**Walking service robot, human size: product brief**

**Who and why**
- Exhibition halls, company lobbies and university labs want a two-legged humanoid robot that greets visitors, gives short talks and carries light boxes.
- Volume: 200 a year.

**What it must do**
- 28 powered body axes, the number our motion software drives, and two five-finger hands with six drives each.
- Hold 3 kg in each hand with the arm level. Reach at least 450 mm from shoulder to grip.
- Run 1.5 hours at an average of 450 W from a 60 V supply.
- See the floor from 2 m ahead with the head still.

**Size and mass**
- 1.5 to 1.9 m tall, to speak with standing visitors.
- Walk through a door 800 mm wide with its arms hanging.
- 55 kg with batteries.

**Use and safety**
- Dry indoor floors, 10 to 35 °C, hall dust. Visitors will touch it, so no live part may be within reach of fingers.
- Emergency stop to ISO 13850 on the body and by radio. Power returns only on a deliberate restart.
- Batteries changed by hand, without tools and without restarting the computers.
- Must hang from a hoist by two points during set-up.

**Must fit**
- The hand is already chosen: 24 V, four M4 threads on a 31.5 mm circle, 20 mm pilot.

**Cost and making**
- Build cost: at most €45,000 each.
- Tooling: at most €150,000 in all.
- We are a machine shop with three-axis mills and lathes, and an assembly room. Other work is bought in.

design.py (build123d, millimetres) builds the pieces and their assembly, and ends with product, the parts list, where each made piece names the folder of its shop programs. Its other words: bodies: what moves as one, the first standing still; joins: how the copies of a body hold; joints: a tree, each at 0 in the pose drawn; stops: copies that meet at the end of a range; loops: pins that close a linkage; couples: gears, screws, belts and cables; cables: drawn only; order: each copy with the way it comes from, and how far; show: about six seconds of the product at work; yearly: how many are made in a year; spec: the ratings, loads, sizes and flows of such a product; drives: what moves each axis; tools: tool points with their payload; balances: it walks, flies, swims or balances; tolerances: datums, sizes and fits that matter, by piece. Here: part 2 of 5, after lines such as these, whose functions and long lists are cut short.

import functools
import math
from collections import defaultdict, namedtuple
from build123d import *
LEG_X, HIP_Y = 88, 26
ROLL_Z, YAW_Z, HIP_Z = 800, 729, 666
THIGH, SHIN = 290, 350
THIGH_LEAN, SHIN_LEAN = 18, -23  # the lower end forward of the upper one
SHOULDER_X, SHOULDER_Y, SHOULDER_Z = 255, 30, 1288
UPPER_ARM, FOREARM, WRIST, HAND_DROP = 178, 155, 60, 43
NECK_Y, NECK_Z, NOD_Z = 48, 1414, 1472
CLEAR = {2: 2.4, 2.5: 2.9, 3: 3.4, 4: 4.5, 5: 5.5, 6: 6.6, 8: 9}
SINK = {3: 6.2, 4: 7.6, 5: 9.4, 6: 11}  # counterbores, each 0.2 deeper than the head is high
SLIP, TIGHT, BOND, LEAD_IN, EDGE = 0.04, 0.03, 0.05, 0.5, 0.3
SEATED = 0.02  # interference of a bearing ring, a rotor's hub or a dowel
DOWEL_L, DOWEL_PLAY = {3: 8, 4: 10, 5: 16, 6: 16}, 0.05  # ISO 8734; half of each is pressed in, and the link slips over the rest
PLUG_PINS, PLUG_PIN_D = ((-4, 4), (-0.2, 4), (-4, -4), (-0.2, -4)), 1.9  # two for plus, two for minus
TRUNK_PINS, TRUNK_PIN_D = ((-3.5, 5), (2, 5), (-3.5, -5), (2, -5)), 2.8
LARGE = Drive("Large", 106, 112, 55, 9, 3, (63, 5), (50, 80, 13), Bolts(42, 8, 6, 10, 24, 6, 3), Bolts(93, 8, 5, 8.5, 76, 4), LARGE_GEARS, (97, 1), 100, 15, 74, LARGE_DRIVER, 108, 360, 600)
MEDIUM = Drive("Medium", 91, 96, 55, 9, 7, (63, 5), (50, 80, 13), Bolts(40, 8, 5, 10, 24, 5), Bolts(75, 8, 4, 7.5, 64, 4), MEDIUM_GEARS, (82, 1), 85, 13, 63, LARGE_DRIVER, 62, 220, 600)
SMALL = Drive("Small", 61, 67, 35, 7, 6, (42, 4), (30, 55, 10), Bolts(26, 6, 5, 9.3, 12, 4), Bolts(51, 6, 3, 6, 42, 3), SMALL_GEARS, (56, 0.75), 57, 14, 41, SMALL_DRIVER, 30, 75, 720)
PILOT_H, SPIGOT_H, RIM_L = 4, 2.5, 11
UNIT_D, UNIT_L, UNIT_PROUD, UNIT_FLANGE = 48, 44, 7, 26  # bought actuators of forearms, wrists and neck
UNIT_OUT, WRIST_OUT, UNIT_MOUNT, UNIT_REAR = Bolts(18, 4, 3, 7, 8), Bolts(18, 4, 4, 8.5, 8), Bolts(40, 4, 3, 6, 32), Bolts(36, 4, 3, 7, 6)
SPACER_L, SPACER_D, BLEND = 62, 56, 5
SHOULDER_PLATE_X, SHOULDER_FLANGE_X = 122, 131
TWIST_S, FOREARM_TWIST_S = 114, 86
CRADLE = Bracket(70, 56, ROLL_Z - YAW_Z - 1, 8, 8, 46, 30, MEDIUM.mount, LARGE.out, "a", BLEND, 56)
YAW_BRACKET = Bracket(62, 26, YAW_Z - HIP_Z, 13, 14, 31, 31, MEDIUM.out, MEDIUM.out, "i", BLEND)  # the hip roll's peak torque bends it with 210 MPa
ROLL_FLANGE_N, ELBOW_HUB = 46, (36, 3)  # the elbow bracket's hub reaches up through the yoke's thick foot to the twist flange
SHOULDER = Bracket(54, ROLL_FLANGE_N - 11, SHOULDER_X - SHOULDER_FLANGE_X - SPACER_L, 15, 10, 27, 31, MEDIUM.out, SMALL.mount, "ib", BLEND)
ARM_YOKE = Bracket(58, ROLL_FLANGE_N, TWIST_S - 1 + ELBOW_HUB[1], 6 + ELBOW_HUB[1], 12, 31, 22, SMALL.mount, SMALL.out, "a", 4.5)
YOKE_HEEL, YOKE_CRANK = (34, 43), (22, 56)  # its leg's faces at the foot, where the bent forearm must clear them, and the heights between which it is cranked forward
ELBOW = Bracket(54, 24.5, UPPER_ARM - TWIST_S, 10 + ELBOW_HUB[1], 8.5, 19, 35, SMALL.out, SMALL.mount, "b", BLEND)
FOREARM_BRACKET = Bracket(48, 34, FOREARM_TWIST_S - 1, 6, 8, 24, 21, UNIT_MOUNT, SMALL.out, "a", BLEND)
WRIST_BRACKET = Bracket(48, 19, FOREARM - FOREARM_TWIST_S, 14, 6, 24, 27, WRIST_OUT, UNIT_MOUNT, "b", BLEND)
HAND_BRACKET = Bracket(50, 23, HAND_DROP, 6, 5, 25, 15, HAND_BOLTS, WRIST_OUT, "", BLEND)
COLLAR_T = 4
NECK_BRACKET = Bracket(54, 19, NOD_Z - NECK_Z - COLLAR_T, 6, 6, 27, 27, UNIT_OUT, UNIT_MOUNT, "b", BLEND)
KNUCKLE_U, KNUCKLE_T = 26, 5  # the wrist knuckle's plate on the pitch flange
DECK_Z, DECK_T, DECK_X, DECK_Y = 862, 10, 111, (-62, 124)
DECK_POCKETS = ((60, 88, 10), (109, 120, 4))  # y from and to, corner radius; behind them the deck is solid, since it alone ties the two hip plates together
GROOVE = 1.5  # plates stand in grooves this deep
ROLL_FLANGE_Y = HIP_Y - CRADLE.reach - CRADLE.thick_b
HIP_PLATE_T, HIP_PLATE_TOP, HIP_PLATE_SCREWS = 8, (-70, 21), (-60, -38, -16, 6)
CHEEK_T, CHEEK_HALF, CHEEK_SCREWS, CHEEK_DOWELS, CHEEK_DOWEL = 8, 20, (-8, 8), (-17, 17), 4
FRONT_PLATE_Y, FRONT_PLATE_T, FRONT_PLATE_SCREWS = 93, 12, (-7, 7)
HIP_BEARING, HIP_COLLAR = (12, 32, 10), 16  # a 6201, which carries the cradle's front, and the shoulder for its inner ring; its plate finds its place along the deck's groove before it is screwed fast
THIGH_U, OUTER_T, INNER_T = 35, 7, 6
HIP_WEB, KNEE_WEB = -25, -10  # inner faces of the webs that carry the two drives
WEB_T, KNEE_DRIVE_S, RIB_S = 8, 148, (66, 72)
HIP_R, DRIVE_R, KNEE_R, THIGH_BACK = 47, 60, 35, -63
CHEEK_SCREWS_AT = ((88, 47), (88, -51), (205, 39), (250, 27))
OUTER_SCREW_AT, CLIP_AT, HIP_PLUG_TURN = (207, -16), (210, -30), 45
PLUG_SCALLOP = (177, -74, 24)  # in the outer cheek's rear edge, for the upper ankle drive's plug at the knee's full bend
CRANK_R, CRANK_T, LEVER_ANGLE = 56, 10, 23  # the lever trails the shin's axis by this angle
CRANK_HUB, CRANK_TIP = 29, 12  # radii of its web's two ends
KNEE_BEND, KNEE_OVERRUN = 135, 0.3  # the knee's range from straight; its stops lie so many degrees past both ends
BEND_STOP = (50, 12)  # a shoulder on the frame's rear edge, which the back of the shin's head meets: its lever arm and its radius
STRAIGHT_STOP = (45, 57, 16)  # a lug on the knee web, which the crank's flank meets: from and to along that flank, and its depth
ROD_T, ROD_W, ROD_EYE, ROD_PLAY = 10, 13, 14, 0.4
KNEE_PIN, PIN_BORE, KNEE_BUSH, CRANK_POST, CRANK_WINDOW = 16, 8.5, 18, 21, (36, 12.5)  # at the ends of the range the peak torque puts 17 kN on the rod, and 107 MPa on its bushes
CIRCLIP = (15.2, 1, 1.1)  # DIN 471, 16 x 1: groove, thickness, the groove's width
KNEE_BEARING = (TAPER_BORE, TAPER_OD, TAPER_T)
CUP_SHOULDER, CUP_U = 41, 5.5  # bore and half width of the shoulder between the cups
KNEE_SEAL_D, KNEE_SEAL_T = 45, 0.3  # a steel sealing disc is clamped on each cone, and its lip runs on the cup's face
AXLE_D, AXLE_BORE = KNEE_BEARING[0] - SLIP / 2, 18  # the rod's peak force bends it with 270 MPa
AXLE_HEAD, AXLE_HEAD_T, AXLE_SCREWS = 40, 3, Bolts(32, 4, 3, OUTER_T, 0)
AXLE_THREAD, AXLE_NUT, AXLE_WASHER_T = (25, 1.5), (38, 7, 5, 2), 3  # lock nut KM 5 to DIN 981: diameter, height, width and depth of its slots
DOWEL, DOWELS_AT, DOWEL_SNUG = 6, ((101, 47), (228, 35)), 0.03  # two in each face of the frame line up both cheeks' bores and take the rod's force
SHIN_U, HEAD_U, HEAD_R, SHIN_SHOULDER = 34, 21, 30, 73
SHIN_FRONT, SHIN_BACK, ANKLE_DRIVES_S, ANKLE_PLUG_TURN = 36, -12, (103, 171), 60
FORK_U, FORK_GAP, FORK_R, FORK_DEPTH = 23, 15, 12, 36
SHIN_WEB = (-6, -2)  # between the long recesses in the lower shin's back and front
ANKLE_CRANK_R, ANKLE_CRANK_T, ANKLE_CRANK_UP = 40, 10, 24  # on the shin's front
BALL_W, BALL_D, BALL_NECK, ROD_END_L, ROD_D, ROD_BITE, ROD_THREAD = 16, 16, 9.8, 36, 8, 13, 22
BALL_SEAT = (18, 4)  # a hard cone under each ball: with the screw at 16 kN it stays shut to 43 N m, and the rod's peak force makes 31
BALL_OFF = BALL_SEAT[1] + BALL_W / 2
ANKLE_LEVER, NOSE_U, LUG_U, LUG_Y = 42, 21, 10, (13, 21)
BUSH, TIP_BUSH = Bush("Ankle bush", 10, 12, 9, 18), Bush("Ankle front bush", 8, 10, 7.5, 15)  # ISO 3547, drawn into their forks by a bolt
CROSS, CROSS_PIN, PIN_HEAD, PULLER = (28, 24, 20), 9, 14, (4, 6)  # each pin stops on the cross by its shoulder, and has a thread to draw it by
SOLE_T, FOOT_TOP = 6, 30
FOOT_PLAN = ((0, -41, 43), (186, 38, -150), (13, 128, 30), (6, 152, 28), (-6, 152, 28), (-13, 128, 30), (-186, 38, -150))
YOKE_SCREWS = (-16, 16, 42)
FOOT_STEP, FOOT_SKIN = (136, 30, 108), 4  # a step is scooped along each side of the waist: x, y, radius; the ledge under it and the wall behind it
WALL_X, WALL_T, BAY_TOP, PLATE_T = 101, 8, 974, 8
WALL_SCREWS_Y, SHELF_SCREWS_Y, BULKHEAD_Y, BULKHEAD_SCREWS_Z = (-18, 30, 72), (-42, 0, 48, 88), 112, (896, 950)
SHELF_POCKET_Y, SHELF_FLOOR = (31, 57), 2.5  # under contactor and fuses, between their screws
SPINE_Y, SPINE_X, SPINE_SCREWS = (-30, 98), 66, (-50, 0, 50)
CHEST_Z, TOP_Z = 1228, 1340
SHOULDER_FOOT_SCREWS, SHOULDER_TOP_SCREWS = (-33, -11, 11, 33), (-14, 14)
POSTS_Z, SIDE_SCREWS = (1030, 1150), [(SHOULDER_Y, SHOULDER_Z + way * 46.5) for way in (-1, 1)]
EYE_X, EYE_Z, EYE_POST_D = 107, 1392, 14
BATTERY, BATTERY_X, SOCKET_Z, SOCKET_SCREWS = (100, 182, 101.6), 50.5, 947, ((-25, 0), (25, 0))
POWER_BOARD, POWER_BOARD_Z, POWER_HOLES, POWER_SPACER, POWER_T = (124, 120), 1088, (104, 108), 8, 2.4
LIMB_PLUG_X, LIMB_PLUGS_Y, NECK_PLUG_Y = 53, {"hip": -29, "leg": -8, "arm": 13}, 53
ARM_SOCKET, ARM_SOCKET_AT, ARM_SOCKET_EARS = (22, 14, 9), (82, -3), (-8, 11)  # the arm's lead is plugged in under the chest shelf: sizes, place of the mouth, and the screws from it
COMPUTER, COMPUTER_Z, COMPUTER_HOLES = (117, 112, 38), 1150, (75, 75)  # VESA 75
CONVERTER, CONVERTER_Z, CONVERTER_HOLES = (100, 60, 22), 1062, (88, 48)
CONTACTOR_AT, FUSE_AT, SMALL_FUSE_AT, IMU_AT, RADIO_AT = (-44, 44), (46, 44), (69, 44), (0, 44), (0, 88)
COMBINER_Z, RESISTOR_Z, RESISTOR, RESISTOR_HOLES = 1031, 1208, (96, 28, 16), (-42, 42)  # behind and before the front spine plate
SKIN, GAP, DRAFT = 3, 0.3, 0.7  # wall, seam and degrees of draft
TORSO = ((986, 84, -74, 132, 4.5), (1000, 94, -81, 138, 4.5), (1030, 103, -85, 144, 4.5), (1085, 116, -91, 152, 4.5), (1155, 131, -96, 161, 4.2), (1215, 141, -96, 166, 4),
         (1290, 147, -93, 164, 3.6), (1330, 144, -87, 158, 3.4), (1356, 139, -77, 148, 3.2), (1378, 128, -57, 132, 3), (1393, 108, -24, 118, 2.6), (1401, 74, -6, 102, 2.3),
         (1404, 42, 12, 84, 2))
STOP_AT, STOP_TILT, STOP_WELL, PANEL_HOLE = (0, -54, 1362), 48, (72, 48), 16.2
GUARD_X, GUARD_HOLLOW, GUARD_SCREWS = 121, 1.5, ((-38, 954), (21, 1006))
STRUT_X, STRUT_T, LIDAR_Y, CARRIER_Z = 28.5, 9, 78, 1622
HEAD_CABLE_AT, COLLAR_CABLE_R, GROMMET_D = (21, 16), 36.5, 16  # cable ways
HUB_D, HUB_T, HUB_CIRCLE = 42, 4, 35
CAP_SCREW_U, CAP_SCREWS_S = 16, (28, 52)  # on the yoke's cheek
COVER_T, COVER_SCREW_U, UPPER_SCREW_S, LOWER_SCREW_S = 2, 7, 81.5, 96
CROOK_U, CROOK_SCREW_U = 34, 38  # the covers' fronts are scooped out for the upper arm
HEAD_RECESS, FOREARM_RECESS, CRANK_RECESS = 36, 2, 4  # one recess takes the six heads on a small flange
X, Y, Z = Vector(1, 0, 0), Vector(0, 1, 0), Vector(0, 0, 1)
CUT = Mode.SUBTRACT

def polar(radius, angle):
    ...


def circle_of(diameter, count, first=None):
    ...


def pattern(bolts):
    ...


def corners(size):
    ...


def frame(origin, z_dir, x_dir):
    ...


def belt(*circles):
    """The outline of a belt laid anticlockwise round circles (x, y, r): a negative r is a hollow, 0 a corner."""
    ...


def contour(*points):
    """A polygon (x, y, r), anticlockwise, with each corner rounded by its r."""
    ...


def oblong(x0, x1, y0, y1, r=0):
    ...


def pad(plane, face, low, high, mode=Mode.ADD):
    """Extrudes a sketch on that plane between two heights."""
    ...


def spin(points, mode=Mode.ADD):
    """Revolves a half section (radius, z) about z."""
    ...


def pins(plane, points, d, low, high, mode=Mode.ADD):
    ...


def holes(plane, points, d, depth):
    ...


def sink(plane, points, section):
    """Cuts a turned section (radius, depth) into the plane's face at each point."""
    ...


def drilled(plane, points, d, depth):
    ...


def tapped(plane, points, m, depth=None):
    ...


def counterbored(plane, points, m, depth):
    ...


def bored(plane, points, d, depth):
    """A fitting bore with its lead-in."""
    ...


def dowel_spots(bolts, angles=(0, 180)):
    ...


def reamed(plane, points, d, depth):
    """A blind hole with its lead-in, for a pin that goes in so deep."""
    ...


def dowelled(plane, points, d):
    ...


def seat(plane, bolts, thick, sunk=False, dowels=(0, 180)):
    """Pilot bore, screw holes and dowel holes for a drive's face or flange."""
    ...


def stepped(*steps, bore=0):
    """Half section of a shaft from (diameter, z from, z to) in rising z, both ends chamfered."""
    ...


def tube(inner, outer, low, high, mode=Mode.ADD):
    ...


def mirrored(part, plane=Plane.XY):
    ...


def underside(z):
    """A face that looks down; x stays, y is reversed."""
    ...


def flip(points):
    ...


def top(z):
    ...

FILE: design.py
# ================================================================ angle brackets
def leaf(b, thick, centre, r, nose=0):
    """One plate of a bracket, from the heel's outer face at y = 0 to its round end."""
    half, neck = b.width / 2, thick + b.fillet + 1
    side = [(half, 0, 0)] + ([(half + 9, neck, -9)] if r > half else [(half - 6, neck, 6)] if r < half else []) + [(0, centre, r)]
    if nose:
        side[-1:] = [(0, centre, r), (CHEEK_HALF, centre + nose - 6, 6), (-CHEEK_HALF, centre + nose - 6, 6), (0, centre, r)]
    return belt(*side, *((-x, y, q) for x, y, q in reversed(side) if x and y < centre))


def bracket_faces(b):
    """The outer faces of both plates, each centred on its axis."""
    return underside(0), frame((0, b.reach + b.thick_b, b.rise), Y, X)


def bracket(b, dowels_a=(0, 180), dowels_b=(0, 180)):
    """A drive's face has one dowel, which takes one hole in the right limb and the other in the left."""
    heel, (face_a, face_b) = b.reach + b.thick_b, bracket_faces(b)
    pad(frame((0, heel, 0), Z, -X), leaf(b, b.thick_b, heel, b.round_a, b.nose), 0, b.thick_a)
    pad(frame((0, heel, 0), -Y, X), leaf(b, b.thick_a, b.rise, b.round_b), 0, b.thick_b)
    y, z = b.reach - b.fillet, b.thick_a + b.fillet
    pad(Plane.YZ, belt((y - 0.5, 0, 0), (heel, 0, 0), (heel, z + 0.5, 0), (b.reach, z + 0.5, 0), (y, z, -b.fillet), (y - 0.5, b.thick_a, 0)), -b.width / 2, b.width / 2)
    seat(face_a, b.bolts_a, b.thick_a, "a" in b.sunk, dowels_a)
    seat(face_b, b.bolts_b, b.thick_b, "b" in b.sunk, dowels_b)
    if "i" in b.sunk:
        pins(Plane.XY, pattern(b.bolts_a), SINK[b.bolts_a.m], inner_grip(b), z, CUT)


def inner_grip(b):
    return b.thick_a - b.bolts_a.m - 0.2


def cover_threads(b, z, *across):
    """In both edges, since left and right arm have the bracket the other way round."""
    for way in (1, -1):
        tapped(frame((way * b.width / 2, 0, z), X * way, Y), [(side * u, 0) for u in across for side in (1, -1)], 3, 6.5)


def make_hip_cradle():
    with BuildPart() as part:
        bracket(CRADLE)
        nose = frame((0, -CRADLE.nose, CRADLE.thick_a / 2), -Y, X)
        tapped(nose, [(x, 0) for x in CHEEK_SCREWS], 4)
        dowelled(nose, [(x, 0) for x in CHEEK_DOWELS], CHEEK_DOWEL)
    return part.part


def make_hip_yaw_bracket():
    with BuildPart() as part:
        bracket(YAW_BRACKET)
    return part.part


def make_shoulder_bracket():
    b = SHOULDER
    well = belt((0, b.rise, SMALL.body / 2 + 0.5), (60, b.rise, 0), (60, 2 * b.rise, 0), (-60, 2 * b.rise, 0), (-60, b.rise, 0))
    with BuildPart() as part:
        bracket(b, dowels_b=(60, 120))
        pad(Plane.XZ, well, SMALL.proud - 1 - b.reach - b.thick_b, -b.reach, CUT)  # the plate is thin only under the drive's face
    return part.part


def make_upper_arm_yoke():
    b, (inner, heel), (low, high), cheek = ARM_YOKE, YOKE_HEEL, YOKE_CRANK, bracket_faces(ARM_YOKE)[1]
    outer, half, end = b.reach + b.thick_b, b.width / 2, b.rise + b.round_b
    side = contour((-b.round_a, 0, 0), (inner, 0, 0), (heel, b.thick_a - 1, 0), (heel, low, 12), (outer, high, 0), (outer, end, 0), (b.reach, end, 0), (b.reach, high + 6, 30), (inner, low + 6, 30),
                   (inner, b.thick_a, b.fillet), (-b.round_a, b.thick_a, 0))
    with BuildPart() as part:
        pad(Plane.YZ, side, -b.round_a, b.round_a)
        pad(Plane.XY, belt((0, 0, b.round_a), (half + 9, b.round_a - 3, -9), (half, outer, 0), (-half, outer, 0), (-half - 9, b.round_a - 3, -9)), 0, end, Mode.INTERSECT)
        pad(Plane.XZ, belt((b.round_a + 1, 0, 0), (0, b.rise, b.round_b), (-b.round_a - 1, 0, 0)), -outer, b.round_a, Mode.INTERSECT)
        seat(frame((0, 0, 0), -Z, -Y), b.bolts_a, b.thick_a, True, [0])
        seat(cheek, b.bolts_b, b.thick_b)
        tapped(cheek, [(u, s) for u in (-CAP_SCREW_U, CAP_SCREW_U) for s in CAP_SCREWS_S], 3)
    return part.part


def make_elbow_bracket():
    b = ELBOW
    with BuildPart() as part:
        bracket(b)
        tube(ELBOW_HUB[0], 2 * b.width, 0, ELBOW_HUB[1], CUT)
        pins(Plane.XZ, [(0, b.rise)], SMALL.body + 1, SMALL.proud - 1 - b.reach - b.thick_b, -b.reach, CUT)  # the plate is thin only under the drive's face, inside a collar
    return part.part


def make_forearm_bracket():
    b, face = FOREARM_BRACKET, bracket_faces(FOREARM_BRACKET)[1]
    half, heel = b.width / 2, b.reach + b.thick_b
    with BuildPart() as part:
        bracket(b)
        pad(Plane.XY, contour((-half, -heel, 1), (half, -heel, 1), (half, 0, 0), (-half, 0, 0)), 0, b.thick_a)
        seat(underside(0), UNIT_MOUNT, b.thick_a, True)
        holes(face, [(0, 0)], HEAD_RECESS, FOREARM_RECESS)
        seat(face.offset(-FOREARM_RECESS), SMALL.out, b.thick_b - FOREARM_RECESS)
        cover_threads(b, FOREARM_TWIST_S - 1 - UPPER_SCREW_S, COVER_SCREW_U, CROOK_SCREW_U)
    return part.part


def make_wrist_bracket():
    with BuildPart() as part:
        bracket(WRIST_BRACKET)
        cover_threads(WRIST_BRACKET, LOWER_SCREW_S - FOREARM_TWIST_S, COVER_SCREW_U)
    return part.part


def make_hand_bracket():
    with BuildPart() as part:
        bracket(HAND_BRACKET)
    return part.part


def make_neck_bracket():
    with BuildPart() as part:
        bracket(NECK_BRACKET)
    return part.part


def make_right_wrist_knuckle():
    """x along the hand, y forward, z outward: one plate on the pitch flange, one round the roll actuator."""
    back, high, r = -HAND_BRACKET.reach + 1, KNUCKLE_U + KNUCKLE_T, UNIT_D / 2 + 2
    with BuildPart() as part:
        pad(Plane.XY, belt((0, 0, 15), (26, back + 6, 6), (WRIST + 8, back, 0), (WRIST + 8, back + 6, 0)), KNUCKLE_U, high)
        pad(frame((0, back, 0), -Y, X), belt((WRIST, 0, r), (WRIST + 8, high, 0), (27, high, 0), (27, KNUCKLE_U, 0), (29, KNUCKLE_U - 5, -5)), -6, 0)
        seat(top(high), WRIST_OUT, KNUCKLE_T)
        seat(frame((WRIST, back, 0), -Y, X), UNIT_MOUNT, 6, True)
    return part.part


def make_left_wrist_knuckle():
    return mirrored(make_right_wrist_knuckle())


def spacer_section():
    bore, waist, c = MEDIUM.out.pilot / 2, SPACER_D / 2 - 3, LEAD_IN
    return [(bore + c, 0), (SPACER_D / 2 - 1, 0), (SPACER_D / 2, 1), (SPACER_D / 2, 26), (waist, 38), (waist, SPACER_L - c), (waist - c, SPACER_L), (bore - SLIP / 2, SPACER_L),
            (bore - SLIP / 2, SPACER_L + 2), (bore - c, SPACER_L + SPIGOT_H), (bore - 2, SPACER_L + SPIGOT_H), (bore - 2, SPACER_L - 4), (bore, SPACER_L - 4), (bore, c)]


def make_shoulder_spacer():
    out = MEDIUM.out
    with BuildPart() as part:
        spin(spacer_section())
        holes(top(SPACER_L), pattern(out), CLEAR[out.m], SPACER_L)
        reamed(underside(0), dowel_spots(out), out.dowel + DOWEL_PLAY, DOWEL_L[out.dowel] / 2 + 0.5)
        dowelled(top(SPACER_L), dowel_spots(out), out.dowel)
    return part.part


# ================================================================ pelvis
HIP_PLATE_Y, HIP_PLATE_H = ROLL_FLANGE_Y - 1 - HIP_PLATE_T, DECK_Z + GROOVE - ROLL_Z


def deck_screws():
    return [(side * (LEG_X + u), y) for side in (-1, 1) for y, row in ((HIP_PLATE_Y + HIP_PLATE_T / 2, HIP_PLATE_SCREWS), (FRONT_PLATE_Y + FRONT_PLATE_T / 2, FRONT_PLATE_SCREWS)) for u in row]


def make_pelvis_deck():
    with BuildPart() as part:
        pad(Plane.XY, oblong(-DECK_X, DECK_X, *DECK_Y, 4), 0, DECK_T)
        for y, t in ((HIP_PLATE_Y, HIP_PLATE_T), (FRONT_PLATE_Y, FRONT_PLATE_T)):
            pad(Plane.XY, oblong(-DECK_X, DECK_X, y - 0.05, y + t + 0.05), 0, GROOVE, CUT)
        for x0, x1 in ((-94, -5), (5, 94)):
            for pocket in DECK_POCKETS:
                pad(Plane.XY, oblong(x0, x1, *pocket), 0, DECK_T - 3, CUT)
        counterbored(top(DECK_T), deck_screws(), 5, DECK_T)
        counterbored(underside(0), flip([(side * (WALL_X + WALL_T / 2), y) for side in (-1, 1) for y in WALL_SCREWS_Y]), 4, DECK_T)
    return part.part


def make_right_hip_plate():
    """x outward, y up, z rearward."""
    (inner, outer), h = HIP_PLATE_TOP, HIP_PLATE_H
    with BuildPart() as part:
        pad(Plane.XY, belt((0, 0, LARGE.body / 2 + 1), (outer + 6, h - 1, -6), (outer, h, 0), (inner, h, 0), (inner + 6, h - 14, 6)), 0, HIP_PLATE_T)
        seat(underside(0), LARGE.mount, HIP_PLATE_T, True, [0])
        tapped(frame((0, h, HIP_PLATE_T / 2), Y, X), [(u, 0) for u in HIP_PLATE_SCREWS], 5, 9)
    return part.part


def make_left_hip_plate():
    return mirrored(make_right_hip_plate(), Plane.YZ)


def make_hip_front_plate():
    h = HIP_PLATE_H
    with BuildPart() as part:
        pad(Plane.XY, belt((0, 0, 21), (21, h, 0), (-21, h, 0)), 0, FRONT_PLATE_T)
        bored(top(FRONT_PLATE_T), [(0, 0)], HIP_BEARING[1] - SEATED, HIP_BEARING[2])
        holes(top(FRONT_PLATE_T), [(0, 0)], HIP_BEARING[1] - 4, FRONT_PLATE_T)
        pad(Plane.XY, belt((-6, 31, 8), (6, 31, 8)), 0, FRONT_PLATE_T, CUT)
        tapped(frame((0, h, FRONT_PLATE_T / 2), Y, X), [(u, 0) for u in FRONT_PLATE_SCREWS], 5, 9)
    return part.part


def make_cradle_cheek():
    low = -CRADLE.rise + CRADLE.thick_a / 2
    with BuildPart() as part:
        pad(Plane.XY, belt((0, 0, 14), *((x, low + 2, 7) for x in CHEEK_DOWELS)), 0, CHEEK_T)
        bored(top(CHEEK_T), [(0, 0)], HIP_BEARING[0], CHEEK_T)
        pad(Plane.XY, belt((0, -24, 7), (0, -46, 9)), 0, CHEEK_T, CUT)
        counterbored(top(CHEEK_T), [(x, low) for x in CHEEK_SCREWS], 4, CHEEK_T)
        bored(top(CHEEK_T), [(x, low) for x in CHEEK_DOWELS], CHEEK_DOWEL + DOWEL_PLAY, CHEEK_T)
    return part.part


def hip_journal_section():
    collar = FRONT_PLATE_Y - HIP_Y - CRADLE.nose - CHEEK_T
    return stepped((HIP_BEARING[0] + TIGHT, -CHEEK_T, 0), (HIP_COLLAR, 0, collar), (HIP_BEARING[0], collar, collar + HIP_BEARING[2] + 1))


def make_hip_journal():
    with BuildPart() as part:
        spin(hip_journal_section())
    return part.part


# ================================================================ thigh and knee
def lever_flank(s, bend, hub, tip, way):
    """The flank with which the crank (way 1) or the head of the shin (-1), turning about s, meets its stop: x runs along it, y out of it."""
    slope = way * math.degrees(math.asin((hub - tip) / CRANK_R))
    along = Vector(*polar(1, -LEVER_ANGLE - bend - slope))
    return frame(Vector(s, 0) + Z.cross(along) * way * hub, Z * way, along)


def make_right_thigh_frame():
    s, well, (arm, r), (start, end, depth) = KNEE_DRIVE_S, LARGE.body + 1.5, BEND_STOP, STRAIGHT_STOP
    shoulder = lever_flank(THIGH, KNEE_BEND + KNEE_OVERRUN, HEAD_R, ROD_EYE, -1).from_local_coords((arm, r))
    with BuildPart() as part:
        pad(Plane.XY, belt((0, 0, HIP_R), (-12, THIGH_BACK + 8, 8), (100, THIGH_BACK + 8, 8), (s, 0, DRIVE_R - 3.5), (224, -23, -11), (shoulder.X, shoulder.Y, r), (250, 29, 10),
                           (s, 0, DRIVE_R), (*CHEEK_SCREWS_AT[0], 8), (44, 70.5, -30)), -THIGH_U, THIGH_U)
        hip_pocket = contour((-70, THIGH_BACK + 6, 0), (RIB_S[0], THIGH_BACK + 6, 14), (RIB_S[0], 80, 0), (-70, 80, 0))
        pad(Plane.XY, hip_pocket, HIP_WEB + WEB_T, THIGH_U, CUT)
        pad(Plane.XY, hip_pocket, -THIGH_U, HIP_WEB, CUT)
        holes(top(THIGH_U), [(s, 0)], well, THIGH_U - KNEE_WEB - WEB_T)
        pad(Plane.XY, belt((216, 4, 8.5), (235, 22, 7), (213, 22, 8.5)), KNEE_WEB + WEB_T, THIGH_U, CUT)
        pad(Plane.XY, belt((RIB_S[1] + 7, -36, 7), (93, -36, 7), (s, 0, 2 - DRIVE_R), (90, 31, 7), (RIB_S[1] + 7, 31, 7)), KNEE_WEB + WEB_T, THIGH_U, CUT)
        pad(Plane.XY, contour((RIB_S[1], -40, 9), (88, -40, 7), (116, -80, 0), (THIGH, -80, 0), (THIGH, 17, 0), (226, 17, 30), (180, 36, 0), (RIB_S[1], 36, 9)), -THIGH_U, KNEE_WEB, CUT)
        holes(underside(-THIGH_U), [(s, 0)], LARGE.body, THIGH_U + KNEE_WEB)
        pad(lever_flank(s, -KNEE_OVERRUN, CRANK_HUB, CRANK_TIP, 1), oblong(start, end, 0, depth, 1), KNEE_WEB - CRANK_T, KNEE_WEB)
        seat(underside(HIP_WEB), MEDIUM.mount, WEB_T, True, [HIP_PLUG_TURN - 180])
        seat(frame((s, 0, KNEE_WEB), -Z, X), LARGE.mount, WEB_T, True, [180])
        tapped(top(THIGH_U), [*CHEEK_SCREWS_AT, OUTER_SCREW_AT], 4)
        tapped(underside(-THIGH_U), flip(CHEEK_SCREWS_AT), 4)
        drilled(underside(-THIGH_U), flip(DOWELS_AT), DOWEL, INNER_T + 1.5)
        drilled(top(THIGH_U), DOWELS_AT, DOWEL, INNER_T + 1.5)
    return part.part


def make_left_thigh_frame():
    return mirrored(make_right_thigh_frame())


def pear():
    (s0, n0), (s1, n1) = CHEEK_SCREWS_AT[:2]
    return belt((s0, n0, 8), (s1, n1, 8), (KNEE_DRIVE_S, 0, DRIVE_R), (THIGH, 0, KNEE_R), (KNEE_DRIVE_S, 0, DRIVE_R))


def make_right_outer_cheek():
    with BuildPart() as part:
        pad(Plane.XY, pear(), 0, OUTER_T)
        holes(top(OUTER_T), [(KNEE_DRIVE_S, 0)], LARGE.body + 1.5, OUTER_T)
        holes(top(OUTER_T), [PLUG_SCALLOP[:2]], 2 * PLUG_SCALLOP[2], OUTER_T)
        pad(Plane.XY, belt((228, -27, 9), (254, -22, 9), (252, 7, 9), (226, 20, 9)), OUTER_T - 3, OUTER_T, CUT)
        bored(top(OUTER_T), [(THIGH, 0)], KNEE_BEARING[0], OUTER_T)
        bored(underside(0), flip(DOWELS_AT), DOWEL + DOWEL_SNUG, OUTER_T)
        counterbored(top(OUTER_T), [*CHEEK_SCREWS_AT, OUTER_SCREW_AT], 4, OUTER_T)
        holes(top(OUTER_T), [CLIP_AT], 4, OUTER_T)
        holes(top(OUTER_T), [(THIGH + x, y) for x, y in pattern(AXLE_SCREWS)], AXLE_SCREWS.m, OUTER_T)
    return part.part


def make_left_outer_cheek():
    return mirrored(make_right_outer_cheek())


def make_right_inner_cheek():
    with BuildPart() as part:
        pad(Plane.XY, pear(), -INNER_T, 0)
        pins(Plane.XY, [(KNEE_DRIVE_S, 0)], 2 * ROD_EYE, -ROD_T, 0)
        bored(underside(-ROD_T), [(KNEE_DRIVE_S, 0)], KNEE_BUSH, ROD_T)  # carries the crank's journal, so that the rod pulls between two bearings
        for n in (-31, 31):
            pad(Plane.XY, belt((114, n, 13), (KNEE_DRIVE_S + 32, n, 13)), -INNER_T, 0, CUT)
        pad(Plane.XY, belt((220, -27, 9), (254, -21, 9), (252, 6, 9), (220, 18, 9)), -INNER_T, 0, CUT)
        bored(underside(-INNER_T), [(THIGH, 0)], KNEE_BEARING[0], INNER_T)
        counterbored(underside(-INNER_T), flip(CHEEK_SCREWS_AT), 4, INNER_T)
        bored(underside(-INNER_T), flip(DOWELS_AT), DOWEL + DOWEL_PLAY, INNER_T)
    return part.part


def make_left_inner_cheek():
    return mirrored(make_right_inner_cheek())


GROOVE_AT = ROD_T + 2 * ROD_PLAY
PIN_END = GROOVE_AT + CIRCLIP[2] + 1.4
POST_L = THIGH_U - HEAD_U


def knee_crank(stock=0.0):
    """Web, crankpin and journal in one piece of steel. stock: what the grinder takes off the journal's diameter."""
    out, pin = LARGE.out, [(CRANK_R, 0)]
    with BuildPart() as part:
        pad(Plane.XY, belt((0, 0, CRANK_HUB), (CRANK_R, 0, CRANK_TIP)), 0, CRANK_T)
        pins(top(CRANK_T), [(0, 0)], CRANK_POST, 0, POST_L - ROD_PLAY)
        pins(top(CRANK_T), pin, CRANK_POST, 0, ROD_PLAY / 2)
        for spot, length, spare in ((pin, PIN_END, 0), ([(0, 0)], POST_L + ROD_T, stock)):
            pins(top(CRANK_T), spot, KNEE_PIN - SLIP + spare, 0, length)
            chamfer(part.edges(Select.LAST).sort_by(Axis.Z)[-1], LEAD_IN + spare / 2)
        with BuildSketch(top(CRANK_T + GROOVE_AT)), Locations(*pin):
            Circle(KNEE_BUSH / 2)
            Circle(CIRCLIP[0] / 2, mode=CUT)
        extrude(amount=CIRCLIP[2], mode=CUT)
        bored(underside(0), [(0, 0)], out.pilot, SPIGOT_H + 0.5)
        bored(underside(0), dowel_spots(out), out.dowel + DOWEL_PLAY, CRANK_T)
        counterbored(top(CRANK_T), pattern(out), out.m, CRANK_T)
        holes(top(CRANK_T + POST_L + ROD_T), [(0, 0), *pin], PIN_BORE, CRANK_T + POST_L + ROD_T)
        holes(top(CRANK_T), [(CRANK_WINDOW[0], 0)], CRANK_WINDOW[1], CRANK_T)
    return part.part


def make_knee_crank():
    return knee_crank()


def make_knee_rod():
    length, waist = THIGH - KNEE_DRIVE_S, ROD_W / 2 + 20
    with BuildPart() as part:
        pad(Plane.XY, belt((0, 0, ROD_EYE), (22, -waist, -20), (length - 22, -waist, -20), (length, 0, ROD_EYE), (length - 22, waist, -20), (22, waist, -20)), 0, ROD_T)
        bored(top(ROD_T), [(0, 0), (length, 0)], KNEE_BUSH, ROD_T)
    return part.part


def knee_pin_section(grooved=True):
    """Pressed through the shin's whole lever, up to its head; z = 0 is the lever's inner face."""
    running, beyond = KNEE_PIN - SLIP, GROOVE_AT + CIRCLIP[2]
    journal = [(running, 0, GROOVE_AT), (CIRCLIP[0], GROOVE_AT, beyond), (running, beyond, PIN_END)] if grooved else [(running, 0, PIN_END)]
    return stepped((CRANK_POST, -2 * HEAD_U - 2, -2 * HEAD_U), (KNEE_PIN + TIGHT, -2 * HEAD_U, 0), *journal, bore=PIN_BORE)


def make_knee_pin():
    with BuildPart() as part:
        spin(knee_pin_section())
    return part.part


CONE_U, NUT_U = CUP_U + KNEE_BEARING[2], THIGH_U + INNER_T + AXLE_WASHER_T

AXLE_END, AXLE_THREAD_END = -NUT_U - AXLE_NUT[1] - 1, -THIGH_U - INNER_T - 0.5
AXLE_BORE_L = THIGH_U + OUTER_T - 4 - AXLE_END


def knee_axle_section():
    out = THIGH_U + OUTER_T
    return stepped((AXLE_D, AXLE_END, out), (AXLE_HEAD, out, out + AXLE_HEAD_T))


def make_knee_axle():
    """Its nut draws cheeks, spacers, sealing discs, cones and inner sleeve together."""
    with BuildPart() as part:
        spin(knee_axle_section())
        drilled(underside(AXLE_END), [(0, 0)], AXLE_BORE, AXLE_BORE_L)
        holes(top(THIGH_U + OUTER_T + AXLE_HEAD_T), pattern(AXLE_SCREWS), CLEAR[AXLE_SCREWS.m], AXLE_HEAD_T)
    return part.part


def sleeve_section(inner, outer, length):
    return stepped((outer, 0, length), bore=inner)


SLEEVES = {"spacer": (KNEE_BEARING[0] + 0.2, 29.5, THIGH_U - CONE_U - KNEE_SEAL_T), "washer": (KNEE_BEARING[0] + 0.2, 34, AXLE_WASHER_T),
           "riser": (28, UNIT_D, NECK_Z - UNIT_L - TOP_Z - PLATE_T)}


def sleeve(kind):
    with BuildPart() as part:
        spin(sleeve_section(*SLEEVES[kind]))
    return part.part


def make_knee_spacer():
    return sleeve("spacer")


def inner_sleeve_section():
    """Between the cones: its length sets their preload, and its collar keeps it near the middle until the axle is in."""
    (bore, outer, _), length = SLEEVES["spacer"], 2 * CUP_U
    return stepped((outer, 0, CUP_U - 1), (CUP_SHOULDER - 0.5, CUP_U - 1, CUP_U + 1), (outer, CUP_U + 1, length), bore=bore)


def make_knee_inner_sleeve():
    with BuildPart() as part:
        spin(inner_sleeve_section())
    return part.part


def make_knee_end_washer():
    return sleeve("washer")


# ================================================================ shin, ankle and foot
LEVER = polar(CRANK_R, -LEVER_ANGLE)


def make_shin():
    upper, lower = ANKLE_DRIVES_S
    well, root = SMALL.body / 2 + 0.5, SHIN - FORK_DEPTH
    half = [(-40, HEAD_U, 0), (SHIN_SHOULDER - 8.5, HEAD_U + 8.5, -8.5), (SHIN_SHOULDER + 4, SHIN_U - 4, 4), (lower + 22, SHIN_U - 14, 14), (290, FORK_U + 40, -40), (SHIN + 20, FORK_U, 0)]
    with BuildPart() as part:
        pad(Plane.XY, belt((0, 0, HEAD_R), (*LEVER, ROD_EYE), (72, SHIN_BACK - 6.5, -6.5), (SHIN, 0, FORK_R), (lower + 20, SHIN_FRONT - 40, 40), (72, SHIN_FRONT - 20, 20)), -50, 50)
        pad(Plane.XZ, belt(*((s, -u, r) for s, u, r in half), *reversed(half)), -60, 60, Mode.INTERSECT)
        pad(Plane.XZ, oblong(root, SHIN + 40, -FORK_GAP, FORK_GAP, 8.5), -60, 60, CUT)
        pad(Plane.XZ, belt((upper, 0, well), (lower, 0, well)), SMALL.proud - 1 - SHIN_FRONT, 60, CUT)
        recess = belt((lower + 46, -17.5, 9), (root - 16, -9.5, 8), (root - 16, 9.5, 8), (lower + 46, 17.5, 9))
        pad(Plane.XZ, recess, -60, -SHIN_WEB[1], CUT)
        pad(Plane.XZ, recess, -SHIN_WEB[0], 60, CUT)
        pad(Plane.XZ, oblong(HEAD_R, SHIN_SHOULDER - 5, 6 - HEAD_U, HEAD_U - 6, 8), -60, 2, CUT)
        for s in ANKLE_DRIVES_S:
            seat(frame((s, SHIN_FRONT, 0), Y, X), SMALL.mount, SMALL.proud - 1, True, (-ANKLE_PLUG_TURN, ANKLE_PLUG_TURN))
        holes(top(HEAD_U), [(0, 0)], CUP_SHOULDER, 2 * HEAD_U)
        for face in (top(HEAD_U), underside(-HEAD_U)):
            bored(face, [(0, 0)], KNEE_BEARING[1] - 2 * SEATED, HEAD_U - CUP_U)
        bored(top(HEAD_U), [LEVER], KNEE_PIN, 2 * HEAD_U)
        bored(underside(-HEAD_U), flip([LEVER]), KNEE_PIN, 2 * HEAD_U)
        holes(top(FORK_U), [(SHIN, 0)], BUSH.d, 2 * FORK_U)
    return part.part


def make_ankle_crank():
    with BuildPart() as part:
        pad(Plane.XY, belt((0, 0, HEAD_RECESS / 2 + 2), (ANKLE_CRANK_R, 0, BALL_SEAT[0] / 2 + 0.5)), 0, ANKLE_CRANK_T)
        holes(top(ANKLE_CRANK_T), [(0, 0)], HEAD_RECESS, CRANK_RECESS)
        seat(top(ANKLE_CRANK_T - CRANK_RECESS), SMALL.out, ANKLE_CRANK_T - CRANK_RECESS)
        holes(top(ANKLE_CRANK_T), [(ANKLE_CRANK_R, 0)], ROD_D, ANKLE_CRANK_T)
    return part.part


def make_ankle_cross():
    with BuildPart() as part:
        pad(Plane.YZ, oblong(-CROSS[1] / 2, CROSS[1] / 2, -CROSS[2] / 2, CROSS[2] / 2, 4), -CROSS[0] / 2, CROSS[0] / 2)
        for way, length in ((X, CROSS[0]), (-X, CROSS[0]), (Y, CROSS[1]), (-Y, CROSS[1])):
            bored(frame(way * length / 2, way, Z), [(0, 0)], CROSS_PIN, length)
    return part.part


def pitch_pin_section():
    return stepped((CROSS_PIN + TIGHT, CROSS_PIN / 2 + 0.3, CROSS[0] / 2), (BUSH.bore - SLIP, CROSS[0] / 2, FORK_U + 0.3), (PIN_HEAD, FORK_U + 0.3, FORK_U + 2.3))


def make_ankle_pitch_pin():
    with BuildPart() as part:
        spin(pitch_pin_section())
        tapped(top(pitch_pin_section()[-1][1]), [(0, 0)], *PULLER)
    return part.part


def roll_pin_section():
    half, end = CROSS[1] / 2, LUG_Y[1]
    return stepped((TIP_BUSH.bore - SLIP, -end, 0.5 - half), (CROSS_PIN + TIGHT, 0.5 - half, half), (BUSH.bore - SLIP, half, end + 0.3), (PIN_HEAD, end + 0.3, end + 2.3))


def make_ankle_roll_pin():
    with BuildPart() as part:
        spin(roll_pin_section())
        tapped(top(roll_pin_section()[-1][1]), [(0, 0)], *PULLER)
    return part.part


def ball_seat_section():
    (d, height), bore = BALL_SEAT, ROD_D / 2 + 0.05
    return [(bore, 0), (d / 2 - EDGE, 0), (d / 2, EDGE), (d / 2, height / 2), (BALL_NECK / 2 + 0.3, height), (bore, height)]


def make_rod_end_seat():
    with BuildPart() as part:
        spin(ball_seat_section())
    return part.part


def sagittal(lean):
    """Along a limb that leans so many degrees, and forward of it."""
    down, forward = polar(1, lean)
    return Vector(0, forward, -down), Vector(0, down, forward)


THIGH_S, _ = sagittal(THIGH_LEAN)
SHIN_S, SHIN_N = sagittal(SHIN_LEAN)
HIP = Vector(LEG_X, HIP_Y, HIP_Z)
KNEE = HIP + THIGH_S * THIGH
ANKLE = KNEE + SHIN_S * SHIN
YOKE_FOOT = FOOT_TOP - ANKLE.Z


def make_ankle_yoke():
    """About the ankle's centre: two lugs for the roll pin, and a nose that takes both rods."""
    (near, far), base = LUG_Y, YOKE_FOOT + 13
    with BuildPart() as part:
        pad(Plane.YZ, belt((ANKLE_LEVER - 9, YOKE_FOOT, 0), (ANKLE_LEVER + 9, YOKE_FOOT, 0), (ANKLE_LEVER, 0, 9)), -NOSE_U, NOSE_U)
        pad(Plane.YZ, contour((-far - 4, YOKE_FOOT, 0), (ANKLE_LEVER, YOKE_FOOT, 0), (ANKLE_LEVER, -10, 0), (ANKLE_LEVER - 9, -10, 0), (ANKLE_LEVER - 9, -16, 4.5), (far, -16, 4.5), (far, 10, 2), (near, 10, 2), (near, base, 5), (-near, base, 5),
                              (-near, 10, 2), (-far, 10, 2), (-far, -12, 20)), -LUG_U, LUG_U)
        holes(Plane.XZ.offset(far), [(0, 0)], TIP_BUSH.d, 2 * far)
        holes(Plane.XZ.offset(far), [(0, 0)], BUSH.d, far)
        for way in (1, -1):
            tapped(frame((way * NOSE_U, ANKLE_LEVER, 0), X * way, Y), [(0, 0)], ROD_D)
        tapped(underside(YOKE_FOOT), flip([(0, y) for y in YOKE_SCREWS]), 5, 9)
    return part.part


def make_foot():
    with BuildPart() as part:
        pad(Plane.XY, belt(*FOOT_PLAN), SOLE_T, FOOT_TOP)
        side = belt((-100, 0, 0), (200, 0, 0), (200, 19, 0), (130, 218, -200), (48, FOOT_TOP - 40, 40), (-28, FOOT_TOP - 40, 40), (-100, 19, 0))
        pad(Plane.YZ, side, -60, 60, Mode.INTERSECT)
        for way in (-1, 1):
            x, y, r = FOOT_STEP
            pins(Plane.XY, [(way * x, y)], 2 * r, SOLE_T + FOOT_SKIN, FOOT_TOP, CUT)
            pocket = ((14, 52, 7), (14, -22, 7), (28, -22, 7), (x, y, -r - FOOT_SKIN), (18.5, 52, 7))
            pad(Plane.XY, belt(*((way * u, v, q) for u, v, q in pocket[::way])), SOLE_T, FOOT_TOP - FOOT_SKIN - 1, CUT)
        pad(Plane.XY, belt((0, -58, 20), (28, -41, 8), (-28, -41, 8)), SOLE_T, SOLE_T + 13, CUT)
        for x in (-23, 0, 23):
            pad(Plane.XY, belt((x, 80, 8.5), (x, 149, 8.5)), SOLE_T + FOOT_SKIN, FOOT_TOP, CUT)  # flutes between the forefoot's ribs
        sink(underside(SOLE_T), flip([(0, y) for y in YOKE_SCREWS]), [(SINK[5] / 2, 0), (SINK[5] / 2, 11), (CLEAR[5] / 2, 11), (CLEAR[5] / 2, FOOT_TOP), (0, FOOT_TOP)])
    return part.part


def make_sole():
    with BuildPart() as part:
        pad(Plane.XY, belt(*FOOT_PLAN), 0, SOLE_T)
        holes(top(SOLE_T), [(0, y) for y in YOKE_SCREWS], 10, SOLE_T)  # the foot comes off with its sole on
    return part.part


def ankle_linkage(k):
    """For the right leg's upper (0) or lower (1) drive: its flange, the way its crank points, and both balls of its rod."""
    way = (-1, 1)[k]
    hub = KNEE + SHIN_S * ANKLE_DRIVES_S[k] + SHIN_N * (SHIN_FRONT + 1)
    across, up = polar(1, ANKLE_CRANK_UP)
    arm = X * way * across - SHIN_S * up
    return hub, arm, hub + arm * ANKLE_CRANK_R + SHIN_N * (ANKLE_CRANK_T + BALL_OFF), ANKLE + Vector(way * (NOSE_U + BALL_OFF), ANKLE_LEVER, 0)


def ankle_rod_length(k):
    *_, high, low = ankle_linkage(k)
    return round((high - low).length) - 2 * (ROD_END_L - ROD_BITE)


def ankle_rod(k):
    with BuildPart() as part:
        spin(stepped((ROD_D, 0, ankle_rod_length(k))))
    return part.part


def make_long_ankle_rod():
    return ankle_rod(0)


def make_short_ankle_rod():
    return ankle_rod(1)


def make_rod_end_body():
    with BuildPart() as part:
        pins(Plane.XZ, [(0, 0)], 22, -4.5, 4.5)
        spin([(0, -8), (4, -8), (6.25, -16), (6.25, -ROD_END_L), (0, -ROD_END_L)])
        Sphere(BALL_D / 2 + 0.03, mode=CUT)
        holes(underside(-ROD_END_L), [(0, 0)], ROD_D, 16)
    return part.part


def make_rod_end_ball():
    with BuildPart() as part:
        Sphere(BALL_D / 2)
        pins(Plane.XY, [(0, 0)], BALL_NECK, -BALL_W / 2, BALL_W / 2)
        holes(top(BALL_W / 2), [(0, 0)], ROD_D, BALL_W)
    return part.part


# ================================================================ torso frame: upright plates have y up, in the robot's own heights, but the shoulder plate's from its axis
DECK_TOP, SHELF_TOP, CHEST_TOP = DECK_Z + DECK_T, BAY_TOP + PLATE_T, CHEST_Z + PLATE_T
LATCH_Y, LATCH_PLAY = -46, 0.5  # the socket's sprung blades push the pack back on to its latch
BATTERY_Y = BULKHEAD_Y - LATCH_PLAY - BATTERY[1]


def make_right_bay_wall():
    """x forward, y up, z outward."""
    rear, front = DECK_Y[0] + 8, DECK_Y[1] - 2
    (ear_y, ear_z), height = GUARD_SCREWS[1], SHELF_TOP + 2
    with BuildPart() as part:
        pad(Plane.XY, belt((rear, DECK_TOP, 0), (front, DECK_TOP, 0), (front - 5, height - 5, 5), (ear_y + 17, height + 8, -8), (ear_y, ear_z, 8), (ear_y - 17, height + 8, -8), (rear + 5, height - 5, 5)), 0, WALL_T)
        for y0, y1 in ((-28, 32), (40, 102)):
            pad(Plane.XY, oblong(y0, y1, DECK_TOP + 18, BAY_TOP - 10, 8), 2.5, WALL_T, CUT)
        counterbored(top(WALL_T), [(y, BAY_TOP + PLATE_T / 2) for y in SHELF_SCREWS_Y] + [(BULKHEAD_Y + PLATE_T / 2, z) for z in BULKHEAD_SCREWS_Z], 4, WALL_T)
        holes(top(WALL_T), GUARD_SCREWS, 3, WALL_T)
        holes(top(WALL_T), [(y, DECK_TOP + 11) for a, b in zip(WALL_SCREWS_Y, WALL_SCREWS_Y[1:]) for y in range(a + 8, b - 7, 8)], CLEAR[3], WALL_T)  # air for the packs
        tapped(frame((0, DECK_TOP, WALL_T / 2), -Y, X), [(y, 0) for y in WALL_SCREWS_Y], 4)
    return part.part


def make_left_bay_wall():
    return mirrored(make_right_bay_wall())


def make_bay_bulkhead():
    with BuildPart() as part:
        pad(Plane.XY, oblong(-WALL_X, WALL_X, DECK_TOP + 0.5, BAY_TOP - 0.5, 3), 0, PLATE_T)
        pad(Plane.XY, oblong(-18, 18, SOCKET_Z - 10, SOCKET_Z + 18, 8), 0, PLATE_T, CUT)
        for side in (-1, 1):
            pad(Plane.XY, oblong(side * BATTERY_X - 20, side * BATTERY_X + 20, SOCKET_Z - 9, SOCKET_Z + 9, 7), 0, PLATE_T, CUT)
            holes(top(PLATE_T), [(side * BATTERY_X + x, SOCKET_Z + z) for x, z in SOCKET_SCREWS], 3, PLATE_T)
            pad(Plane.XY, oblong(side * 44 - 38, side * 44 + 38, DECK_TOP + 8, 929, 8), 0, PLATE_T, CUT)
            tapped(frame((side * WALL_X, 0, PLATE_T / 2), X * side, Y), [(z, 0) for z in BULKHEAD_SCREWS_Z], 4)
    return part.part


def spine_screws():
    return [(x, y + PLATE_T / 2) for y in SPINE_Y for x in SPINE_SCREWS]


def make_bay_shelf():
    with BuildPart() as part:
        pad(Plane.XY, oblong(-WALL_X, WALL_X, DECK_Y[0] + 8, BULKHEAD_Y + PLATE_T, 5), 0, PLATE_T)
        for y in SPINE_Y:
            pad(Plane.XY, oblong(-WALL_X, WALL_X, y - 0.05, y + PLATE_T + 0.05), PLATE_T - GROOVE, PLATE_T, CUT)
        for side in (-1, 1):
            pad(Plane.XY, oblong(side * BATTERY_X - 16, side * BATTERY_X + 16, LATCH_Y, LATCH_Y + 9.2, 3.2), 0, 3, CUT)  # catches the battery's latch
            for y0, y1 in ((-16, 18), (69, 92)):
                pad(Plane.XY, oblong(side * 45 - 38, side * 45 + 38, y0, y1, 8), 0, PLATE_T, CUT)
            pad(Plane.XY, oblong(side * 45 - 38, side * 45 + 38, *SHELF_POCKET_Y, 8), 0, PLATE_T - SHELF_FLOOR, CUT)
            tapped(frame((side * WALL_X, 0, PLATE_T / 2), X * side, Y), [(y, 0) for y in SHELF_SCREWS_Y], 4)
        counterbored(underside(0), flip(spine_screws()), 4, PLATE_T)
        holes(top(PLATE_T), [(x, y + dy) for x, y in (CONTACTOR_AT, FUSE_AT, SMALL_FUSE_AT, IMU_AT) for dy in (-19, 19)], 3, PLATE_T)
    return part.part


def spine(lower_holes, lower_z, windows, more=()):
    """x to the right, y up, z rearward."""
    low, high = SHELF_TOP - GROOVE, CHEST_Z + GROOVE
    with BuildPart() as part:
        pad(Plane.XY, oblong(-SPINE_X, SPINE_X, low, high), 0, PLATE_T)
        for z0, z1, half in ((low + 18, lower_z - 46, 46), (COMPUTER_Z - 26, COMPUTER_Z + 26, 46), *windows):
            pad(Plane.XY, oblong(-half, half, z0, z1, 7), 0, PLATE_T, CUT)
        holes(top(PLATE_T), [(x, lower_z + z) for x, z in corners(lower_holes)] + list(more), 3, PLATE_T)
        holes(top(PLATE_T), [(x, COMPUTER_Z + z) for x, z in corners(COMPUTER_HOLES)], CLEAR[4], PLATE_T)
        for z, way in ((low, -1), (high, 1)):
            tapped(frame((0, z, PLATE_T / 2), Y * way, X), [(x, 0) for x in SPINE_SCREWS], 4)
        for side in (-1, 1):
            tapped(frame((side * SPINE_X, 0, PLATE_T / 2), X * side, Y), [(z, 0) for z in POSTS_Z], 3)
    return part.part


def make_rear_spine_plate():
    return spine(POWER_HOLES, POWER_BOARD_Z, ((POWER_BOARD_Z - 32, COMPUTER_Z - 46, 44), (COMPUTER_Z + 46, CHEST_Z - 15, 40)))


def make_front_spine_plate():
    return spine(CONVERTER_HOLES, CONVERTER_Z, [(CONVERTER_Z - 16, COMPUTER_Z - 46, 36)], [(x, COMBINER_Z) for x in (-19, 19)] + [(x, RESISTOR_Z) for x in RESISTOR_HOLES])


def shoulder_screws(row):
    return [(side * (SHOULDER_PLATE_X + PLATE_T / 2), SHOULDER_Y + y) for side in (-1, 1) for y in row]


def make_chest_shelf():
    rear, front, wide = SPINE_Y[0] - 4, SPINE_Y[1] + PLATE_T + 4, SHOULDER_PLATE_X + PLATE_T + 2
    half = [(SPINE_X, rear + 6, 6), (wide - 6, SHOULDER_Y - 41, 6), (wide - 6, SHOULDER_Y + 41, 6), (SPINE_X, front - 6, 6)]
    with BuildPart() as part:
        pad(Plane.XY, belt(*half, *((-x, y, r) for x, y, r in reversed(half))), 0, PLATE_T)
        for y in SPINE_Y:
            pad(Plane.XY, oblong(-wide, wide, y - 0.05, y + PLATE_T + 0.05), 0, GROOVE, CUT)
        pad(Plane.XY, oblong(-46, 46, -10, 72, 12), 0, PLATE_T, CUT)
        counterbored(top(PLATE_T), spine_screws(), 4, PLATE_T)
        counterbored(underside(0), flip(shoulder_screws(SHOULDER_FOOT_SCREWS)), 4, PLATE_T)
        holes(top(PLATE_T), [(RADIO_AT[0] + x, RADIO_AT[1]) for x in (-19, 19)], 3, PLATE_T)
        holes(top(PLATE_T), [(side * ARM_SOCKET_AT[0] + way * ARM_SOCKET_EARS[1], ARM_SOCKET_AT[1] + ARM_SOCKET_EARS[0]) for side in (-1, 1) for way in (-1, 1)], 3, PLATE_T)
    return part.part


def make_shoulder_plate():
    low, high = CHEST_TOP - SHOULDER_Z, TOP_Z - SHOULDER_Z
    with BuildPart() as part:
        pad(Plane.XY, belt((46, low, 0), (0, 0, 46), (22, high, 0), (-22, high, 0), (0, 0, 46), (-46, low, 0)), 0, PLATE_T)
        seat(top(PLATE_T), MEDIUM.mount, PLATE_T, True)
        holes(top(PLATE_T), [(y - SHOULDER_Y, z - SHOULDER_Z) for y, z in SIDE_SCREWS], 3, PLATE_T)
        tapped(frame((0, low, PLATE_T / 2), -Y, X), [(y, 0) for y in SHOULDER_FOOT_SCREWS], 4, 7.5)
        tapped(frame((0, high, PLATE_T / 2), Y, X), [(y, 0) for y in SHOULDER_TOP_SCREWS], 4, 7.5)
    return part.part


def make_top_plate():
    wide = SHOULDER_PLATE_X + PLATE_T + 1
    with BuildPart() as part:
        pad(Plane.XY, belt((8 - wide, SHOULDER_Y - 14, 8), (wide - 8, SHOULDER_Y - 14, 8), (wide - 8, NECK_Y + 4, 8), (0, NECK_Y, 32), (8 - wide, NECK_Y + 4, 8)), 0, PLATE_T)
        for side in (-1, 1):
            pad(Plane.XY, belt((side * 44, 36, 13), (side * 80, 36, 13)), 0, PLATE_T, CUT)
        counterbored(top(PLATE_T), shoulder_screws(SHOULDER_TOP_SCREWS), 4, PLATE_T)
        holes(top(PLATE_T), [(x, NECK_Y + y) for x, y in pattern(UNIT_REAR)], CLEAR[3], PLATE_T)
        holes(top(PLATE_T), [(side * EYE_X, NECK_Y) for side in (-1, 1)], CLEAR[6], PLATE_T)
    return part.part


EYE_POST_L = EYE_Z - TOP_Z - PLATE_T


def make_lifting_post():
    with BuildPart() as part:
        spin(stepped((EYE_POST_D, 0, EYE_POST_L)))
        tapped(top(EYE_POST_L), [(0, 0)], 6)
        tapped(underside(0), [(0, 0)], 6)
    return part.part


def make_neck_riser():
    with BuildPart() as part:
        spin(sleeve_section(*SLEEVES["riser"]))
        holes(top(SLEEVES["riser"][2]), pattern(UNIT_REAR), CLEAR[3], SLEEVES["riser"][2])
    return part.part


def collar_section():
    bore, low = UNIT_OUT.pilot / 2, TORSO[-1][0] + 0.5 - NECK_Z
    return [(bore, 0), (45, 0), (50, low), (54, low), (54, low + 5), (46, COLLAR_T), (bore, COLLAR_T)]


def make_neck_collar():
    with BuildPart() as part:
        spin(collar_section())
        holes(top(COLLAR_T), pattern(UNIT_OUT), CLEAR[3], COLLAR_T)
        holes(top(COLLAR_T), [(0, -COLLAR_CABLE_R), (0, COLLAR_CABLE_R)], GROMMET_D, COLLAR_T)
    return part.part


NOD_X = -NECK_BRACKET.reach - NECK_BRACKET.thick_b - 1


def neck_hub_section():
    seat_z = NOD_X + STRUT_X + STRUT_T
    return stepped((27.8, 0, seat_z), (HUB_D, seat_z, seat_z + HUB_T))


def make_neck_hub():
    length = NOD_X + STRUT_X + STRUT_T + HUB_T
    with BuildPart() as part:
        spin(neck_hub_section())
        drilled(underside(0), [(0, 0)], UNIT_OUT.pilot, 4)
        counterbored(top(length), pattern(UNIT_OUT), 3, length)
        holes(top(length), circle_of(HUB_CIRCLE, 4), CLEAR[3], HUB_T)
    return part.part


def neck_idler_section():
    rear, out = NOD_X + UNIT_L, STRUT_X + STRUT_T
    return stepped((UNIT_REAR.pilot - 0.1, rear - 5, rear + 0.5), (19.8, rear + 0.5, out), (HUB_D, out, out + HUB_T))


def make_neck_idler():
    with BuildPart() as part:
        spin(neck_idler_section())
        holes(top(STRUT_X + STRUT_T + HUB_T), circle_of(HUB_CIRCLE, 4), CLEAR[3], HUB_T)
    return part.part


def neck_cap_section():
    bore, height = (HUB_D - 0.1) / 2, HUB_T + 2.5
    return [(bore + LEAD_IN, 0), (bore + 1.5, 0), (bore + 1.5, height + 0.8), (1, height + 5), (0, height + 5), (0, height), (bore, height), (bore, LEAD_IN)]


def make_neck_cap():
    """A shallow cone, pushed over the screws of hub and idler."""
    with BuildPart() as part:
        spin(neck_cap_section())
    return part.part


def make_power_board():
    with BuildPart() as part:
        pad(Plane.XY, oblong(-POWER_BOARD[0] / 2, POWER_BOARD[0] / 2, -POWER_BOARD[1] / 2, POWER_BOARD[1] / 2), 0, POWER_T)
        holes(top(POWER_T), corners(POWER_HOLES), 3.2, POWER_T)
        holes(top(POWER_T), [(side * (LIMB_PLUG_X + x), at + y) for side in (-1, 1) for at in LIMB_PLUGS_Y.values() for x, y in TRUNK_PINS], TRUNK_PIN_D, POWER_T)
        holes(top(POWER_T), [(y, NECK_PLUG_Y + x) for x, y in PLUG_PINS], PLUG_PIN_D, POWER_T)
    return part.part


# ================================================================ skin: moulded torso shells and crown, printed covers
def ring_at(z, half, y0, y1, n, count=32):
    """A superellipse at height z; n is 2 for an ellipse and 5 for a box with round corners."""
    points = []
    for k in range(count):
        c, s = polar(1, 90 + 360 * (k + 0.5) / count)
        scale_by = (abs(c) ** n + abs(s) ** n) ** (-1 / n)
        points.append((half * c * scale_by, (y0 + y1) / 2 + (y1 - y0) / 2 * s * scale_by, z))
    return Wire([Edge.make_spline(points, periodic=True, parameters=list(range(count + 1)))])


def even(rows, count):
    """Rows at even steps, on curves that pass through the given ones and never overshoot them."""
    steps = [math.hypot(b[0] - a[0], max(abs(v - u) for u, v in zip(a[1:4], b[1:4]))) for a, b in zip(rows, rows[1:])]
    rates = [[(v - u) / h for u, v in zip(a, b)] for a, b, h in zip(rows, rows[1:], steps)]
    slopes = [rates[0], *([2 * p * q / (p + q) if p * q > 0 else 0 for p, q in zip(a, b)] for a, b in zip(rates, rates[1:])), rates[-1]]
    out = []
    for i in range(count):
        s, k = i * sum(steps) / (count - 1), 0
        while k < len(steps) - 1 and s > steps[k]:
            s, k = s - steps[k], k + 1
        t, h = s / steps[k], steps[k]
        out.append([(1 + 2 * t) * (1 - t) ** 2 * a + t * (1 - t) ** 2 * h * p + t * t * (3 - 2 * t) * b + t * t * (t - 1) * h * q for a, b, p, q in zip(rows[k], rows[k + 1], slopes[k], slopes[k + 1])])
    return out


@functools.cache
def lofted(rows, wall=0.0, closed=False):
    """The body through the rows or, with a wall, the room inside it: open below, and above unless closed."""
    rows = even(rows, max(6, round(1.6 * len(rows))))
    if wall:
        inner = []
        for k, (z, half, y0, y1, n) in enumerate(rows):
            a, b = rows[max(k - 1, 0)], rows[min(k + 1, len(rows) - 1)]
            lean = math.atan2(b[1] - a[1] + (b[3] - b[2] - a[3] + a[2]) / 2, 2 * (b[0] - a[0]))
            side = wall * math.cos(lean)
            inner.append([z + wall * math.sin(lean), half - side, y0 + side, y1 - side, n])
        inner[0][0] = rows[0][0] - 1
        inner[-1][0] = rows[-1][0] + (-wall if closed else 1)
        rows = inner
    return Solid.make_loft([ring_at(*row) for row in rows])


def hollow(rows, wall, closed=False):
    add(lofted(rows))
    add(lofted(rows, wall, closed), mode=CUT)


def within(rows, wall, *solids):
    """Adds bosses and posts, trimmed in the middle of the wall."""
    for solid in solids:
        add(solid & lofted(rows, wall / 2, True))


def rod(plane, point, d, low, high):
    return Solid.make_cylinder(d / 2, high - low, Plane(plane.from_local_coords((*point, low)), z_dir=plane.z_dir))


def both_sides(circles, grow):
    """An outline seen from behind, from its right half."""
    half = [(x, z, r + grow) for x, z, r in circles]
    return belt(*half, *((-x, z, r) for x, z, r in reversed(half)))


def drafted(plane, sketch, start, end, way=1, draft=DRAFT):
    """A prism of sketch(grow) that widens (1) or narrows (-1) by the draft from one height to the other."""
    grow = way * abs(end - start) * math.tan(math.radians(draft))
    return Solid.make_loft([(plane.offset(z) * sketch(g)).outer_wire() for z, g in ((start, 0), (end, grow))], ruled=True)


def peg(plane, point, d, start, end):
    """A pin or boss that widens by the draft from one height to the other."""
    length = abs(end - start)
    return Solid.make_cone(d / 2, d / 2 + length * math.tan(math.radians(DRAFT)), length, Plane(plane.from_local_coords((*point, start)), z_dir=plane.z_dir * (end - start)))


def cut(*solids):
    add(solids, mode=CUT)


REAR = Plane.XZ  # x to the right, y up, z rearward
STOP_PLANE = frame(STOP_AT, (0, -math.cos(math.radians(STOP_TILT)), math.sin(math.radians(STOP_TILT))), X)
POST_T = 2.8
SPEAKER_Z, SPEAKER_Y = 1270, 158.5
